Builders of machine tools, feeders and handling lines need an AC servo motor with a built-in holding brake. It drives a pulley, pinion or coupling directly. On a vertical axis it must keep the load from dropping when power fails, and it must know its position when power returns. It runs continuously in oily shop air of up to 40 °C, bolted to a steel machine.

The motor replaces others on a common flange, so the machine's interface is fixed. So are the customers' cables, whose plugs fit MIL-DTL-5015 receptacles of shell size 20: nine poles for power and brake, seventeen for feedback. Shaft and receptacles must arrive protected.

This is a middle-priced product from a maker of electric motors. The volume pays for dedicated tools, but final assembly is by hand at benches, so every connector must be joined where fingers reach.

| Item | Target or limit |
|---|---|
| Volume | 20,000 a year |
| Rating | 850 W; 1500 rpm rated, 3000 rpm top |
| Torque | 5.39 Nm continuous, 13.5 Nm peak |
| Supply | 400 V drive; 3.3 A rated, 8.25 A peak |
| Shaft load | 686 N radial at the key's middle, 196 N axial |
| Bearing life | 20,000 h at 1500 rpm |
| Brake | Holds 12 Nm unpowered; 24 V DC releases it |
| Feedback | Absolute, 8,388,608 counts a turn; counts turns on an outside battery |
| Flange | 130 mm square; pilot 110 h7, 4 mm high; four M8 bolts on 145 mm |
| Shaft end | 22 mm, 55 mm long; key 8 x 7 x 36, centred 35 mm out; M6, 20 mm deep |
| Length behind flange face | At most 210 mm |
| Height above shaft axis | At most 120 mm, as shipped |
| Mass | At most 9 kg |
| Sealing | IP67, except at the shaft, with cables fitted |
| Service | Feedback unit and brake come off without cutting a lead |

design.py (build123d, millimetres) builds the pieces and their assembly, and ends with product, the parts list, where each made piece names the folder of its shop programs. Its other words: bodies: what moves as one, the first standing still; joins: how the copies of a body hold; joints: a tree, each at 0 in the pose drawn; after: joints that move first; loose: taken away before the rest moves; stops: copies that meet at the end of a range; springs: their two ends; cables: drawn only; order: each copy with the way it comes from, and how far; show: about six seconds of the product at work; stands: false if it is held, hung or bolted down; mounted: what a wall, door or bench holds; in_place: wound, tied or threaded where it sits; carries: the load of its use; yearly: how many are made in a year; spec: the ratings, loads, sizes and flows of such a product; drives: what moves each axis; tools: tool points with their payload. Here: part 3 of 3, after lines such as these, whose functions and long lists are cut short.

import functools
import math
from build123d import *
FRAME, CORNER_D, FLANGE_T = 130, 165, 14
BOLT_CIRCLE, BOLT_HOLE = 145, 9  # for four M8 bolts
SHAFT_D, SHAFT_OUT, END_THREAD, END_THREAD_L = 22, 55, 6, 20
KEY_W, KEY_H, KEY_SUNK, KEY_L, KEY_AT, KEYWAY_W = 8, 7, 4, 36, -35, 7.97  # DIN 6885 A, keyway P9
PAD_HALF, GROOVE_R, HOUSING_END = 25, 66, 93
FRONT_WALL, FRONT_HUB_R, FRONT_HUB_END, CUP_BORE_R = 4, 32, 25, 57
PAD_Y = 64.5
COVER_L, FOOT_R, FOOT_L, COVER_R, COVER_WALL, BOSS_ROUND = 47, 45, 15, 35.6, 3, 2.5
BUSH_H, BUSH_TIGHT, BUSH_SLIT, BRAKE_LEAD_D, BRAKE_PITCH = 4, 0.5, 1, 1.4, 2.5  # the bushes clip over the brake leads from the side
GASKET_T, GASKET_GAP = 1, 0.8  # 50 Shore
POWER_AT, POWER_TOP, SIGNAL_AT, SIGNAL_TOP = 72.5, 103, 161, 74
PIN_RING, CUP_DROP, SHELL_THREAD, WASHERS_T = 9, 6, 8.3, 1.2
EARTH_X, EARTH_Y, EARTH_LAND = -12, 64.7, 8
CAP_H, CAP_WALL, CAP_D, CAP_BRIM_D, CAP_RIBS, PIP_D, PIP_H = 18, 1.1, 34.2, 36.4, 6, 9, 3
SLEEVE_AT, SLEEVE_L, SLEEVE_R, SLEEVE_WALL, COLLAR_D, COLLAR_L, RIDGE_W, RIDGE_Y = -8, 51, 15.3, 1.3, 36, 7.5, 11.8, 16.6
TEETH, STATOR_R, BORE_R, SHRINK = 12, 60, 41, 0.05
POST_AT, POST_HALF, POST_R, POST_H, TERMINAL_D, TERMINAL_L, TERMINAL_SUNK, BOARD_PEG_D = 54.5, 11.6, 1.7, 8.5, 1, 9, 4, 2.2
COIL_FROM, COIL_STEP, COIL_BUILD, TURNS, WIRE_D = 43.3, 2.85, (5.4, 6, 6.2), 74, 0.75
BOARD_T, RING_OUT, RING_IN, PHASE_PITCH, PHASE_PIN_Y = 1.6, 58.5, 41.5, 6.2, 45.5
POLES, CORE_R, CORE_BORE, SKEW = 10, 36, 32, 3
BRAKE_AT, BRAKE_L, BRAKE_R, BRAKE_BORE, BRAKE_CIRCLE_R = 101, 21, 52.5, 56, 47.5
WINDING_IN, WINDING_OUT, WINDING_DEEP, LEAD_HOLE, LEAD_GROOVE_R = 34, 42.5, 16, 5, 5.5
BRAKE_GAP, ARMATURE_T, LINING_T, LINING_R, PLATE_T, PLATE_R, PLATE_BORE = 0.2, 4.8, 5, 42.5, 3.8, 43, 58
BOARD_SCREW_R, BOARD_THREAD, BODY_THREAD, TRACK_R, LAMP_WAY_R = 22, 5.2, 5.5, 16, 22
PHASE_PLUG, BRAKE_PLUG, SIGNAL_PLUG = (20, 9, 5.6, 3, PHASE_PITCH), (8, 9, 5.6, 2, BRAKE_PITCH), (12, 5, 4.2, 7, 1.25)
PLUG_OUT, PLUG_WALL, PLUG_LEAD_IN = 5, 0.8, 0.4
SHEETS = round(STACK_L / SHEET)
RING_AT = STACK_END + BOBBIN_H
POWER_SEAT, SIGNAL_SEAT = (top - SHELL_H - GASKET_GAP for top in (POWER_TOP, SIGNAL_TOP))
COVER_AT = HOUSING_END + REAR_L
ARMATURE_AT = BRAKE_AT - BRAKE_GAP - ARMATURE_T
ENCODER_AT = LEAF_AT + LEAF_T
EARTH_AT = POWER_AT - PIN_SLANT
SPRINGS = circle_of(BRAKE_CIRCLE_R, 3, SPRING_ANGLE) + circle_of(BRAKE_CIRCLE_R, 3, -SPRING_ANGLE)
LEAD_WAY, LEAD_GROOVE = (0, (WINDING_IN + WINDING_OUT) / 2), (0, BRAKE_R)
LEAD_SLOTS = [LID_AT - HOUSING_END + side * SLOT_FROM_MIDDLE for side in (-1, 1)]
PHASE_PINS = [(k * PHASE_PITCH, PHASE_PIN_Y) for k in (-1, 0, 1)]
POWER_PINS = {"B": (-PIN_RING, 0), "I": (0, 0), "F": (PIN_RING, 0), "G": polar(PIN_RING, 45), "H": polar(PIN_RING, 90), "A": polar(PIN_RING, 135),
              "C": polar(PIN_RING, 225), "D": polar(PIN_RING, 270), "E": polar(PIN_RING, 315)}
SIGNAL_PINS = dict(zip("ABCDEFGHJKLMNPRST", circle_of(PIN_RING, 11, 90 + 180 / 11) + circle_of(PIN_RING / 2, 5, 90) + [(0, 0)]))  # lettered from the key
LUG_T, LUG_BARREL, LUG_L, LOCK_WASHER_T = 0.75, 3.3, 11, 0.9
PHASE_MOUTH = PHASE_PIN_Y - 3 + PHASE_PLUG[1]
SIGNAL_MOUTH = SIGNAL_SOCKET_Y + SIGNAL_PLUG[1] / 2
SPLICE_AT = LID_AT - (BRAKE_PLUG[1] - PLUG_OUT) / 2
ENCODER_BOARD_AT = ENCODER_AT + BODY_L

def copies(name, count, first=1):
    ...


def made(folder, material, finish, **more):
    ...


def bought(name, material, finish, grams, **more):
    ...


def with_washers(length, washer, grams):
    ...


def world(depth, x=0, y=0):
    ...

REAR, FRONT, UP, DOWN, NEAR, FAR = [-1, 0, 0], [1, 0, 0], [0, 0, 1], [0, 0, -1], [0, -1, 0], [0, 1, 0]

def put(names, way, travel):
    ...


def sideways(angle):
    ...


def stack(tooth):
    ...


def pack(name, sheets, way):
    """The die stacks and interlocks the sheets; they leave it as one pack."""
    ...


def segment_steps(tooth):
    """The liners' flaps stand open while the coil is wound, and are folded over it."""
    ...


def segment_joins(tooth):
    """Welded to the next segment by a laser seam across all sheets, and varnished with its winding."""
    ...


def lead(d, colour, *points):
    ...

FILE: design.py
def cup(pin, seat, depth):
    """The end of a solder cup under a receptacle."""
    return depth - pin[1], pin[0], seat + GASKET_GAP - CUP_DROP


CORE_SHEETS, MAGNETS = copies("Rotor lamination", SHEETS), copies("Rotor magnet", 2 * POLES)
FRONT_PACK, REAR_PACK = CORE_SHEETS[:SHEETS // 2], CORE_SHEETS[SHEETS // 2:]
SMALL_RINGS = list(zip(copies("Encoder bearing inner", 2), copies("Encoder bearing outer", 2)))
PHASE_ENTRY, PHASE_TOP = RING_AT + BOARD_T + PHASE_PLUG[2] / 2, PHASE_MOUTH + PLUG_OUT
SPLICE_Y, LEAD_RUN_R = PAD_Y + BRAKE_PLUG[2] / 2, (BRAKE_R + CUP_BORE_R) / 2
BRAKE_LEADS = (-BRAKE_PITCH / 2, BRAKE_PITCH / 2)
FRONT_SLOT, REAR_SLOT = (HOUSING_END + depth for depth in LEAD_SLOTS)
SIGNAL_ENTRY = ENCODER_BOARD_AT + BOARD_T + SIGNAL_PLUG[2] / 2
SIGNAL_LEADS = zip("ABEFJGH", ("blue", "violet", "brown", "green", "grey", "red", "black"))  # to the plug's ways 7 to 1
LOCKED = [("Housing screw", 4, "Front flange-1"), ("Base screw", 4, "Stator housing-1"), ("Top cover screw", 4, "Rear housing-1"), ("Encoder cover screw", 4, "Rear housing-1"), ("Brake screw", 3, "Rear housing-1"),
          ("Brake plate screw", 3, "Brake body-1"), ("Centre screw", 1, "Shaft-1"), ("Encoder screw", 2, "Rear housing-1"), ("Leaf screw", 2, "Encoder body-1"), ("Encoder cap screw", 3, "Encoder body-1")]
CAPS_OFF = {"shaft cap off": SLEEVE_L + 10, "power cap off": CAP_H + 12, "signal cap off": CAP_H + 12}
DIE_CAST, BLACK, SHEET_STEEL, YELLOW = "aluminium A380", "#161618 paint", "electrical steel M400-50A", "#d2bd14 plastic"

product = {
    "name": "AC servo motor 850 W, 130 mm flange, with holding brake and absolute encoder",
    "yearly": 20000,
    "pieces": {
        "Front flange": made("front_flange", DIE_CAST, BLACK),
        "Stator housing": made("stator_housing", "aluminium 6063-T6", BLACK),
        "Power base": made("power_base", DIE_CAST, BLACK),
        "Base gasket": made("base_gasket", "rubber NBR", "black rubber"),
        "Rear housing": made("rear_housing", DIE_CAST, BLACK),
        "Encoder cover": made("encoder_cover", DIE_CAST, BLACK),
        "Top cover": made("top_cover", DIE_CAST, BLACK),
        "Cover gasket": made("cover_gasket", "rubber NBR", "black rubber"),
        "Lead bush": made("lead_bush", "rubber NBR", "black rubber"),
        "Receptacle cap": made("receptacle_cap", "LDPE", YELLOW, flexible=True),
        "Shaft cap": made("shaft_cap", "LDPE", YELLOW, flexible=True),
        "Rating plate": made("rating_plate", "PET", "#d8d8d6 plastic"),
        "Diamond label": made("diamond_label", "PET", "#d8d8d6 plastic"),
        "Cover label": made("cover_label", "PET", "#d8d8d6 plastic"),
        "Stator lamination": made("stator_lamination", SHEET_STEEL, "grey steel"),
        "Slot liner": made("slot_liner", "PET", "white plastic"),  # faced with aramid paper on both sides, class F
        "Tooth insulator": made("tooth_insulator", "PBT-GF30 V0", "#e6dcc0 plastic"),
        "Terminal insulator": made("terminal_insulator", "PBT-GF30 V0", "#e6dcc0 plastic"),
        "Connection board": made("connection_board", "FR4", "green plastic"),
        "Shaft": made("shaft", "steel C45", "bright steel"),
        "Rotor lamination": made("rotor_lamination", SHEET_STEEL, "grey steel"),
        "Balance ring": made("balance_ring", "stainless steel 304", "stainless steel"),
        "Brake body": made("brake_body", "sintered steel", "dark grey steel"),
        "Brake spring": made("brake_spring", "spring steel", "blackened steel"),
        "Brake armature": made("brake_armature", "mild steel S235", "zinc steel"),
        "Brake plate": made("brake_plate", "mild steel S235", "zinc steel"),
        "Friction disc": made("friction_disc", "bakelite", "#4a3b2c plastic"),  # a phenolic holding-brake lining with fibre and friction fillers, static friction 0.35 or more
        "Brake hub": made("brake_hub", "sintered steel", "blackened steel"),
        "Leaf spring": made("leaf_spring", "stainless spring steel 301", "stainless steel"),
        "Encoder body": made("encoder_body", "aluminium 6061-T6", "aluminium"),
        "Encoder hub": made("encoder_hub", "stainless steel 303", "stainless steel"),
        "Encoder board": made("encoder_board", "FR4", "green plastic"),
        "Encoder cap": made("encoder_cap", "PBT-GF30", "black plastic"),
        # The wire is bought, and wound on each tooth; the band likewise on the rotor.
        "Stator coil": bought(f"enamelled copper wire {WIRE_D} mm class F, motor stator winding of {TURNS} turns, 3.3 A", "copper", "copper", 39),
        "Terminal pin": bought(f"terminal pin {TERMINAL_D} x {TERMINAL_L}, tinned brass, 10 A", "brass", "tin", 0.06),
        "Rotor magnet": bought("NdFeB N42SH rotor arc magnet 21 x 4 x 20", "steel", "nickel", 10.1),
        "Magnet band": bought("glass fibre banding tape 0.3 mm, epoxy", "glass", "#cfc58e plastic", 5.5),
        "Brake coil": bought("enamelled copper wire 0.375 mm, potted brake solenoid coil 24 V 22 W, 700 turns", "copper", "copper", 165),
        "Brake spacer": bought("steel spacer sleeve 4.3 x 8 x 10, ends ground within 0.02", "steel", "zinc steel", 2.8),
        "Power receptacle": bought("box receptacle connector MS3102A20-18P, 9 pins, 500 V 13 A", "aluminium", "#24261e paint", 32),
        "Encoder receptacle": bought("box receptacle connector MS3102A20-29P, 17 pins, 500 V 13 A", "aluminium", "#24261e paint", 32),
        "Receptacle gasket": bought("flange gasket for shell size 20, 1 mm, NBR", "rubber", "black rubber", 0.9),

        "Phase socket": bought("board connector 3 ways, pitch 6.2, keyed, 600 V 15 A", "PA6", "white plastic", 1.6),
        "Phase plug": bought("crimp plug connector 3 ways, pitch 6.2, keyed, latching, 600 V 15 A", "PA6", "white plastic", 1.4),
        "Brake socket": bought("crimp socket connector 2 ways, pitch 2.5, keyed, 250 V 3 A", "PA6", "white plastic", 0.5),
        "Brake plug": bought("crimp plug connector 2 ways, pitch 2.5, keyed, latching, 250 V 3 A", "PA6", "white plastic", 0.4),
        "Encoder socket": bought("board connector 7 ways, pitch 1.25, keyed, 50 V 1 A", "PA6", "white plastic", 0.3),
        "Encoder plug": bought("crimp plug connector 7 ways, pitch 1.25, keyed, latching, 50 V 1 A", "PA6", "white plastic", 0.3),
        "Earth lug": bought("uninsulated earth ring lug 0.5 to 1.5 mm2, M4, 11 long", "copper", "tin", 0.6),
        "Earth washer": bought("spring lock washer M4, DIN 127 B, 4.1 x 7.6 x 0.9", "zinc steel", "zinc steel", 0.19),
        "Code disc": bought("optical encoder code disc 37 x 12 x 1, three nonius tracks 992/1024/1023", "glass", "chrome", 2.2),
        "Counter magnet": bought("NdFeB ring magnet 26 x 12 x 2, N35SH, magnetised across its diameter", "steel", "nickel", 6.3),
        "Slit mask": bought("optical encoder slit mask 4.6 x 6 x 0.3", "glass", "dark grey plastic", 0.02),
        "Detector": bought("photodiode array sensor with amplifiers, three tracks, differential sine and cosine, 5 V", "glass", "black plastic", 0.1),
        "Emitter": {"bought": "LED 3", "finish": "clear"},
        "Lead sleeve": bought("silicone insulating sleeve 3.2 x 2.5", "silicone", "white plastic", 0.05),
        "Lens": bought("singlet lens 6 mm, plano-convex, f 10 mm, glass", "glass", "clear glass", 0.14),
        "Front bearing inner": {"bought": "BEARING 6205"},
        "Front bearing outer": {"bought": "BEARING 6205"},
        "Rear bearing inner": {"bought": "BEARING 6204"},
        "Rear bearing outer": {"bought": "BEARING 6204"},
        "Encoder bearing inner": {"bought": "BEARING 6802"},
        "Encoder bearing outer": {"bought": "BEARING 6802"},
        "Bore circlip": bought("bore circlip DIN 472 52 x 2, groove 55 x 2.15", "spring steel", "blackened spring steel", 8.8, flexible=True),
        "Shaft circlip": bought("shaft circlip DIN 471 25 x 1.2, groove 23.9 x 1.3", "spring steel", "blackened spring steel", 1.8, flexible=True),
        "Wave washer": bought("wave spring washer for bearing 6204, 46.6 x 39.2 x 0.6, 90 N", "spring steel", "bright steel", 2.3, flexible=True),
        "Bearing shim": bought("shim ring 42 x 52 x 0.15, steel, DIN 988", "steel", "bright steel", 0.9),
        "Preload washer": bought("wave spring washer for bearing 6802, 23.6 x 20.4 x 0.25, 20 N", "spring steel", "bright steel", 0.2, flexible=True),
        "Bearing spacer": bought("steel spacer ring 15.1 x 17.5 x 1.5, faces ground", "steel", "bright steel", 0.7),
        "Housing dowel": {"bought": "ISO2338 4x14"},
        "Stator pin": {"bought": "ISO2338 3x6"},
        "Board dowel": {"bought": "ISO2338 2x6"},
        "Oil seal": bought("rotary shaft seal 25 x 40 x 7, type AS, nbr", "rubber", "black rubber", 11.8),
        "Output key": bought("parallel key DIN6885 A 8 x 7 x 36, steel C45", "steel C45", "bright steel", 15),
        "Hub key": bought("parallel key DIN6885 A 8 x 7 x 18, steel C45", "steel C45", "bright steel", 7.1),
        "Housing O-ring": {"bought": "ORING 116x2"},
        "Cover O-ring": {"bought": "ORING 63x2"},
        "Housing screw": {"bought": "ISO4762 M5x100", "finish": "blackened steel"},
        "Encoder cover screw": {"bought": "ISO4762 M4x20", "finish": "blackened steel"},
        "Top cover screw": {"bought": "ISO7045 M3x12", "finish": "zinc steel"},
        "Base screw": with_washers(25, "serrated", 1.7),  # the teeth bite through the shell's finish and earth it
        "Receptacle screw": with_washers(12, "plain", 1.1),
        "Earth screw": {"bought": "ISO7045 M4x6"},
        "Brake screw": {"bought": "ISO4762 M4x25"},
        "Brake plate screw": {"bought": "ISO7380 M4x20"},  # class 010.9 at 2 N m; the earthed heads are low, to stand clear of the connection board's live copper
        "Encoder screw": {"bought": "ISO4762 M3x6"},
        "Leaf screw": {"bought": "ISO7045 M2.5x5"},
        "Centre screw": {"bought": "ISO4762 M4x12 A4-80", "finish": "stainless steel"},  # not magnetic, so that it doesn't lead the brake's stray flux to the turn counter
        "Encoder cap screw": {"bought": "ISO7045 M2x14"},
    },
    "bodies": {
        "frame": [],
        # The friction disc turns with the rotor, and floats along the hub's teeth within the brake's gap
        "rotor": ["Shaft-1", "Output key-1", *CORE_SHEETS, *copies("Balance ring", 2), *MAGNETS, "Magnet band-1", "Front bearing inner-1", "Rear bearing inner-1", *copies("Shaft circlip", 2),
                  "Brake hub-1", "Hub key-1", "Friction disc-1", "Encoder hub-1", *copies("Encoder bearing inner", 2), "Bearing spacer-1", "Centre screw-1", "Code disc-1", "Counter magnet-1"],
        "armature": ["Brake armature-1"],
        "shaft cap": ["Shaft cap-1"],
        "power cap": ["Receptacle cap-1"],
        "signal cap": ["Receptacle cap-2"],
    },
    "joins": [
        # The dimples that lock the sheets of each pack are not listed
        *[join for tooth in range(TEETH) for join in segment_joins(tooth)],
        *[[name, "Shaft-1", "press"] for name in [*CORE_SHEETS, "Front bearing inner-1", "Rear bearing inner-1", "Output key-1", "Hub key-1"]],
        # The centre screw, A4-80 at 3 N m, draws the hub onto its taper with about 4 kN; the force closes through the shaft's own thread, and no bearing feels it.
        ["Encoder hub-1", "Shaft-1", "press"],
        ["Balance ring-1", FRONT_PACK[-1], "glue"],
        ["Balance ring-2", REAR_PACK[-1], "glue"],
        # Each magnet is bonded to all the sheets under it, and the band to all the magnets
        *[[name, (FRONT_PACK if k < POLES else REAR_PACK)[-1], "glue"] for k, name in enumerate(MAGNETS)],
        ["Magnet band-1", MAGNETS[0], "glue"],
        ["Oil seal-1", "Front flange-1", "press"],
        ["Housing dowel-1", "Front flange-1", "press"],
        ["Housing dowel-2", "Rear housing-1", "press"],
        ["Stator pin-1", "Stator housing-1", "press"],
        *[[name, "Encoder body-1", "press"] for name in copies("Board dowel", 2)],
        *[[name, "Rear housing-1", "press"] for name in copies("Lead bush", 2)],
        ["Lead sleeve-1", "Encoder body-1", "press"],
        ["Brake coil-1", "Brake body-1", "glue"],
        ["Brake socket-1", "Rear housing-1", "glue"],
        # The plugs latch in their sockets; the latches are not drawn
        *[[f"{name} plug-1", f"{name} socket-1", "press"] for name in ("Phase", "Brake", "Encoder")],
        ["Phase socket-1", "Connection board-1", "solder"],
        ["Encoder socket-1", "Encoder board-1", "solder"],
        ["Detector-1", "Encoder board-1", "solder"],
        ["Slit mask-1", "Detector-1", "glue"],
        ["Emitter-1", "Encoder body-1", "glue"],
        ["Lens-1", "Encoder body-1", "glue"],
        ["Code disc-1", "Encoder hub-1", "glue"],
        ["Counter magnet-1", "Encoder hub-1", "glue"],
        *[[inner, "Encoder hub-1", "glue"] for inner, _ in SMALL_RINGS],
        *[[outer, "Encoder body-1", "glue"] for _, outer in SMALL_RINGS],
        # Thread-locking adhesive; on the base screws, whose holes go through, it also seals the thread.
        *[[screw, thread, "glue"] for name, count, thread in LOCKED for screw in copies(name, count)],
        ["Rating plate-1", "Stator housing-1", "glue"],
        ["Diamond label-1", "Stator housing-1", "glue"],
        ["Cover label-1", "Top cover-1", "glue"],
    ],
    "joints": [
        {"name": "shaft", "type": "hinge", "on": "frame", "moves": "rotor", "at": world(0), "axis": FRONT, "after": {"brake": BRAKE_GAP, "shaft cap off": CAPS_OFF["shaft cap off"]}},
        {"name": "brake", "type": "slide", "on": "frame", "moves": "armature", "at": world(ARMATURE_AT), "axis": REAR, "range": [0, BRAKE_GAP]},
        # The shipping caps only stick on, and are pulled off before the motor is used.
        {"name": "shaft cap off", "type": "slide", "on": "frame", "moves": "shaft cap", "at": world(SLEEVE_AT), "axis": FRONT, "range": [0, CAPS_OFF["shaft cap off"]], "loose": True},
        {"name": "power cap off", "type": "slide", "on": "frame", "moves": "power cap", "at": world(POWER_AT, 0, POWER_TOP), "axis": UP, "range": [0, CAPS_OFF["power cap off"]], "loose": True},
        {"name": "signal cap off", "type": "slide", "on": "frame", "moves": "signal cap", "at": world(SIGNAL_AT, 0, SIGNAL_TOP), "axis": UP, "range": [0, CAPS_OFF["signal cap off"]], "loose": True},
    ],
    "stops": [{"joint": "brake", "at": 0, "between": ["Brake armature-1", "Friction disc-1"]}, {"joint": "brake", "at": BRAKE_GAP, "between": ["Brake armature-1", "Brake body-1"]}],
    "springs": [{"copy": f"Brake spring-{k + 1}", "from": ["armature", world(BRAKE_AT - BRAKE_GAP, x, y)], "to": ["frame", world(BRAKE_AT + WINDING_DEEP, x, y)]} for k, (x, y) in enumerate(SPRINGS)],
    # Shaft: 296 turns a phase round 0.57 mWb give 1.8 N m/A, and 325 V between lines at 3000 rpm; with the magnets at 85 C, 5.6 N m at 3.3 A and 13.7 N m at 8.25 A.
    # Brake: the coil pulls 1200 N, or 990 N when hot on 21.6 V, against 720 N of springs; closed, two faces at 36 mm radius with a static friction of 0.35 hold 18 N m, and the promised 12 down to 0.23.
    "drives": [
        {"joint": "shaft", "by": ["Stator coil-1", "Rotor magnet-1"], "rated": 5.39, "peak": 13.5, "speed": 18000, "brake": True},
    ],
    "tools": [{"on": "Shaft-1", "at": world(KEY_AT), "payload_kg": 70}],
    # Rails; the drive with its fuses, overload guard and safe torque off, and the brake relay with its suppressor, stand in a cabinet, and the wiring ends at the receptacles:
    #   400 V three-phase, 3.3 A rated, 8.25 A peak: power receptacle B, I, F for U, V, W - three 0.75 mm2 leads - phase plug - connection board - twelve coils in star.
    #   Earth: power receptacle G - 0.75 mm2 lead - ring lug on its own screw in the housing; from there bare rails on bare lands to the base, and serrated washers to the shell.
    #   24 V DC, 0.9 A: power receptacle C, E - two 0.3 mm2 leads, insulated for 600 V - plug under the top cover - brake coil.
    #   5 V DC, 0.1 A, with 3.6 V from the outside battery, the RS-485 pair and the shield: encoder receptacle - seven leads - encoder plug - encoder board - two leads - emitter.
    #   Encoder receptacle: A and B data, E and F battery plus and minus, G 5 V, H ground, J shield.
    #   The battery feeds only the turn counter, about 30 uA, and only while the 5 V are off.
    # The leads are 60 mm longer than drawn, and the brake's supply 100 mm, so that each plug is mated in the open; the rest is folded under receptacles and top cover
    "cables": [
        *[lead(1.6, colour, (cup(POWER_PINS[pin], POWER_SEAT, POWER_AT), DOWN), ((PHASE_ENTRY, x, PHASE_TOP), DOWN)) for pin, colour, (x, _) in zip("BIF", ("red", "white", "black"), PHASE_PINS)],
        lead(1.6, "green", (cup(POWER_PINS["G"], POWER_SEAT, POWER_AT), DOWN), ((EARTH_AT, EARTH_X + LUG_L, EARTH_Y + LUG_BARREL / 2), FAR)),
        *[lead(BRAKE_LEAD_D, "blue", (cup(POWER_PINS[pin], POWER_SEAT, POWER_AT), DOWN), ((82.4, 12.3 * side, 63), DOWN), ((82.4, 12.3 * side, 59), DOWN), ((86.9, 12.3 * side, LEAD_RUN_R - 0.5), REAR),
               ((FRONT_SLOT - 4.5, 2 * side, LEAD_RUN_R - 1), REAR), ((FRONT_SLOT, x, LEAD_RUN_R + 3.5), UP), ((FRONT_SLOT, x, PAD_Y - 1.5), UP), ((SPLICE_AT - PLUG_OUT, x, SPLICE_Y), REAR))
          for pin, side, x in zip("CE", (-1, 1), BRAKE_LEADS)],
        *[lead(BRAKE_LEAD_D, "blue", ((SPLICE_AT + BRAKE_PLUG[1], x, SPLICE_Y), REAR), ((REAR_SLOT, x, PAD_Y - 1.5), DOWN), ((REAR_SLOT, x, LEAD_RUN_R), DOWN), ((REAR_SLOT + 1, x, LEAD_WAY[1] + 4), DOWN),
               ((BRAKE_AT + BRAKE_L, x, LEAD_WAY[1]), FRONT), ((BRAKE_AT + WINDING_DEEP, x, LEAD_WAY[1]), FRONT)) for x in BRAKE_LEADS],
        *[lead(0.9, colour, (cup(SIGNAL_PINS[pin], SIGNAL_SEAT, SIGNAL_AT), DOWN), ((SIGNAL_ENTRY, (k - 3) * SIGNAL_PLUG[4], SIGNAL_MOUTH + PLUG_OUT), DOWN)) for k, (pin, colour) in enumerate(SIGNAL_LEADS)],
        *[lead(0.7, colour, ((ENCODER_AT - 2.5, TRACK_R + 0.25, 1.25 * side), NEAR), ((ENCODER_AT, LAMP_WAY_R, 0.8 * side), REAR), ((ENCODER_BOARD_AT, LAMP_WAY_R, 0.8 * side), REAR))
          for colour, side in (("red", 1), ("black", -1))],
    ],
    "order": [
        *[pack(f"stator pack {tooth + 1}", stack(tooth), REAR) for tooth in range(TEETH)], pack("front pack", FRONT_PACK, FRONT), pack("rear pack", REAR_PACK, REAR),
        *[{"group": f"terminals {tooth + 1}", "steps": [{"put": [f"Terminal insulator-{tooth + 1}"]}, put(copies("Terminal pin", 2, 2 * tooth + 1), REAR, 10)]} for tooth in range(TEETH)],  # in the mould
        *[{"group": f"segment {tooth + 1}", "steps": segment_steps(tooth)} for tooth in range(TEETH)],
        # The socket's pins are soldered on the side that will face the coils.
        {"group": "star board", "steps": [{"put": ["Connection board-1"]}, put("Phase socket-1", REAR, 10)]},
        # The segments are clamped round a mandrel and welded into a ring; the board then drops over their pins and pegs.
        {"group": "stator", "steps": [{"put": ["@segment 1"]}, *[put(f"@segment {tooth + 1}", REAR, 70) for tooth in range(1, TEETH)], put("@star board", REAR, 10)]},
        {"group": "rotor", "steps": [
            {"put": ["Shaft-1"]}, *[put(name, FRONT, 135) for name in ("Balance ring-2", "@rear pack", "@front pack", "Balance ring-1")],
            *[put(name, sideways(k * 360 / POLES + SKEW * (k // POLES - 0.5)), 10) for k, name in enumerate(MAGNETS)], {"put": ["Magnet band-1"], "in_place": "wound"},
            put("Hub key-1", UP, 15), put("Brake hub-1", REAR, 70), put("Shaft circlip-2", REAR, 50), put(["Rear bearing inner-1", "Rear bearing outer-1"], REAR, 40)]},
        # A mandrel in the body's bore centres the friction disc until the springs clamp it.
        {"group": "brake", "steps": [
            {"put": ["Brake body-1"]}, put("Brake coil-1", FRONT, 20), put(copies("Brake spring", len(SPRINGS)), FRONT, 20), put(copies("Brake spacer", 3), FRONT, 15),
            put("Brake armature-1", FRONT, 15), put("Friction disc-1", FRONT, 15), put("Brake plate-1", FRONT, 15), put(copies("Brake plate screw", 3), FRONT, 25)]},
        # The coil's socket goes up through the open rear slot ahead of the brake; the bush is then clipped over its leads.
        {"group": "rear end", "steps": [
            {"put": ["Rear housing-1"]}, put("Housing dowel-2", FRONT, 15), put("Housing O-ring-2", FRONT, 10), put("Cover O-ring-1", REAR, 10), put("Wave washer-1", FRONT, 50),
            put("@brake", FRONT, 45), put(copies("Brake screw", 3), FRONT, 50), put("Lead bush-2", UP, 10), put("Brake socket-1", UP, 10)]},
        # The inner rings are bonded against the spacer; the wave washer spreads the outer rings while their adhesive cures, which leaves no play.
        {"group": "spindle", "steps": [
            {"put": ["Encoder hub-1"]}, put(list(SMALL_RINGS[1]), FRONT, 20), put("Bearing spacer-1", FRONT, 15), put("Preload washer-1", FRONT, 15), put(list(SMALL_RINGS[0]), FRONT, 20)]},
        {"group": "reader", "steps": [{"put": ["Encoder board-1"]}, put("Encoder socket-1", REAR, 10), put("Detector-1", FRONT, 10), put("Slit mask-1", FRONT, 10)]},
        # The disc turns on its own bearings under a camera, is nudged until its tracks run true within 3 um, and is fixed by UV light. The closed encoder is calibrated against a master.
        {"group": "encoder", "steps": [
            {"put": ["Encoder body-1"]}, put(copies("Board dowel", 2), REAR, 10), put("Lead sleeve-1", FRONT, 25), put("Emitter-1", FRONT, 15), put("Lens-1", REAR, 15), put("@spindle", REAR, 25),
            put("Code disc-1", REAR, 10), put("Counter magnet-1", REAR, 10), put("@reader", REAR, 10), put("Encoder cap-1", REAR, 15),
            put(copies("Encoder cap screw", 3), REAR, 20), put("Leaf spring-1", FRONT, 10), put(copies("Leaf screw", 2), FRONT, 10)]},
        # The pin guides the stator into the housing at 150 C. When it is cold, fingers mate the phase plug 7 mm inside the open rear end, and the brake's plug is left hanging out there.
        {"group": "frame", "steps": [
            {"put": ["Stator housing-1"]}, put("Stator pin-1", UP, 15), put("@stator", REAR, 85), put("Earth lug-1", UP, 20), put("Earth washer-1", UP, 20), put("Earth screw-1", UP, 25), put("Phase plug-1", UP, 40),
            put("Base gasket-1", UP, 10), put("Power base-1", UP, 15), put("Receptacle gasket-1", UP, 10), put("Power receptacle-1", UP, 15), put(copies("Base screw", 4), UP, 50)]},
        {"group": "cover", "steps": [{"put": ["Encoder cover-1"]}, put("Receptacle gasket-2", UP, 10), put("Encoder receptacle-1", UP, 15), put(copies("Receptacle screw", 4), UP, 35)]},
        {"put": ["Front flange-1"]},
        put("Housing dowel-1", REAR, 15), put("Bearing shim-1", REAR, 25), put(["Front bearing inner-1", "Front bearing outer-1"], REAR, 25), put("Bore circlip-1", REAR, 10), put("Housing O-ring-1", REAR, 15), put("@frame", REAR, 15),
        # The rotor is drawn in by its end thread, against a sleeve on the front bearing's inner ring. Circlip and greased seal go on over a tapered sleeve that covers keyway and shoulder.
        put("@rotor", REAR, 155), put("Shaft circlip-1", FRONT, 65), put("Oil seal-1", FRONT, 65),
        # With the rear end 75 mm off, the brake's plug is passed along the armature's groove and up the open front slot; its leads are drawn out as the joint closes.
        # Meanwhile 24 V on the socket hold the brake open, and the shaft is turned until the hub's teeth slip into the free disc.
        put("@rear end", REAR, 75), put(copies("Housing screw", 4), REAR, 140),
        # Direct current pulls the rotor to its zero, and the encoder stores that angle. Its plug is mated before the cover goes on.
        put("@encoder", REAR, 25), put("Centre screw-1", REAR, 30), put(copies("Encoder screw", 2), REAR, 40), put("Encoder plug-1", UP, 15), put("@cover", REAR, 45), put(copies("Encoder cover screw", 4), REAR, 60),
        put("Lead bush-1", UP, 10), {"put": ["Brake plug-1"], "path": [[6, 0, 0], [0, 0, 15]]}, put("Cover gasket-1", UP, 15), put("Top cover-1", UP, 20), put(copies("Top cover screw", 4), UP, 20),
        put("Output key-1", UP, 15), put("Rating plate-1", NEAR, 10), put(["Diamond label-1", "Cover label-1"], UP, 10), put(copies("Receptacle cap", 2), UP, 25), put("Shaft cap-1", FRONT, 55),
    ],
    "show": [
        {"move": CAPS_OFF, "seconds": 0.7},
        {"move": {"brake": BRAKE_GAP}, "seconds": 0.3},
        {"move": {"shaft": 720}, "seconds": 2.2},
        *[{"move": {"shaft": angle}, "seconds": 0.4} for angle in (630, 540, 450, 360)],
        {"move": {"shaft": 0}, "seconds": 0.9},
        {"move": {"brake": 0}, "seconds": 0.3},
        {"move": dict.fromkeys(CAPS_OFF, 0), "seconds": 0.6},
    ],
    "stands": False,
    "mounted": ["Front flange-1"],
    "carries": [{"on": ["Shaft-1"], "newtons": 686}],
    "spec": {
        "size": [SHAFT_OUT + COVER_AT + COVER_L, FRAME, None], "grams": 8000, "volts": 400, "watts": 850, "ip": 67,  # but for the shaft's exit, and with the cables' plugs on
        "mates": [["Front flange-1", f"PCD {BOLT_CIRCLE}"], ["Shaft-1", f"M{END_THREAD}"]],
        "loads": [{"on": "Shaft-1", "newtons": 686, "way": DOWN, "at": world(KEY_AT)}, {"on": "Shaft-1", "newtons": 196, "way": REAR, "at": world(-SHAFT_OUT)}, {"joint": "shaft", "newton_metres": 13.5}],
    },
}
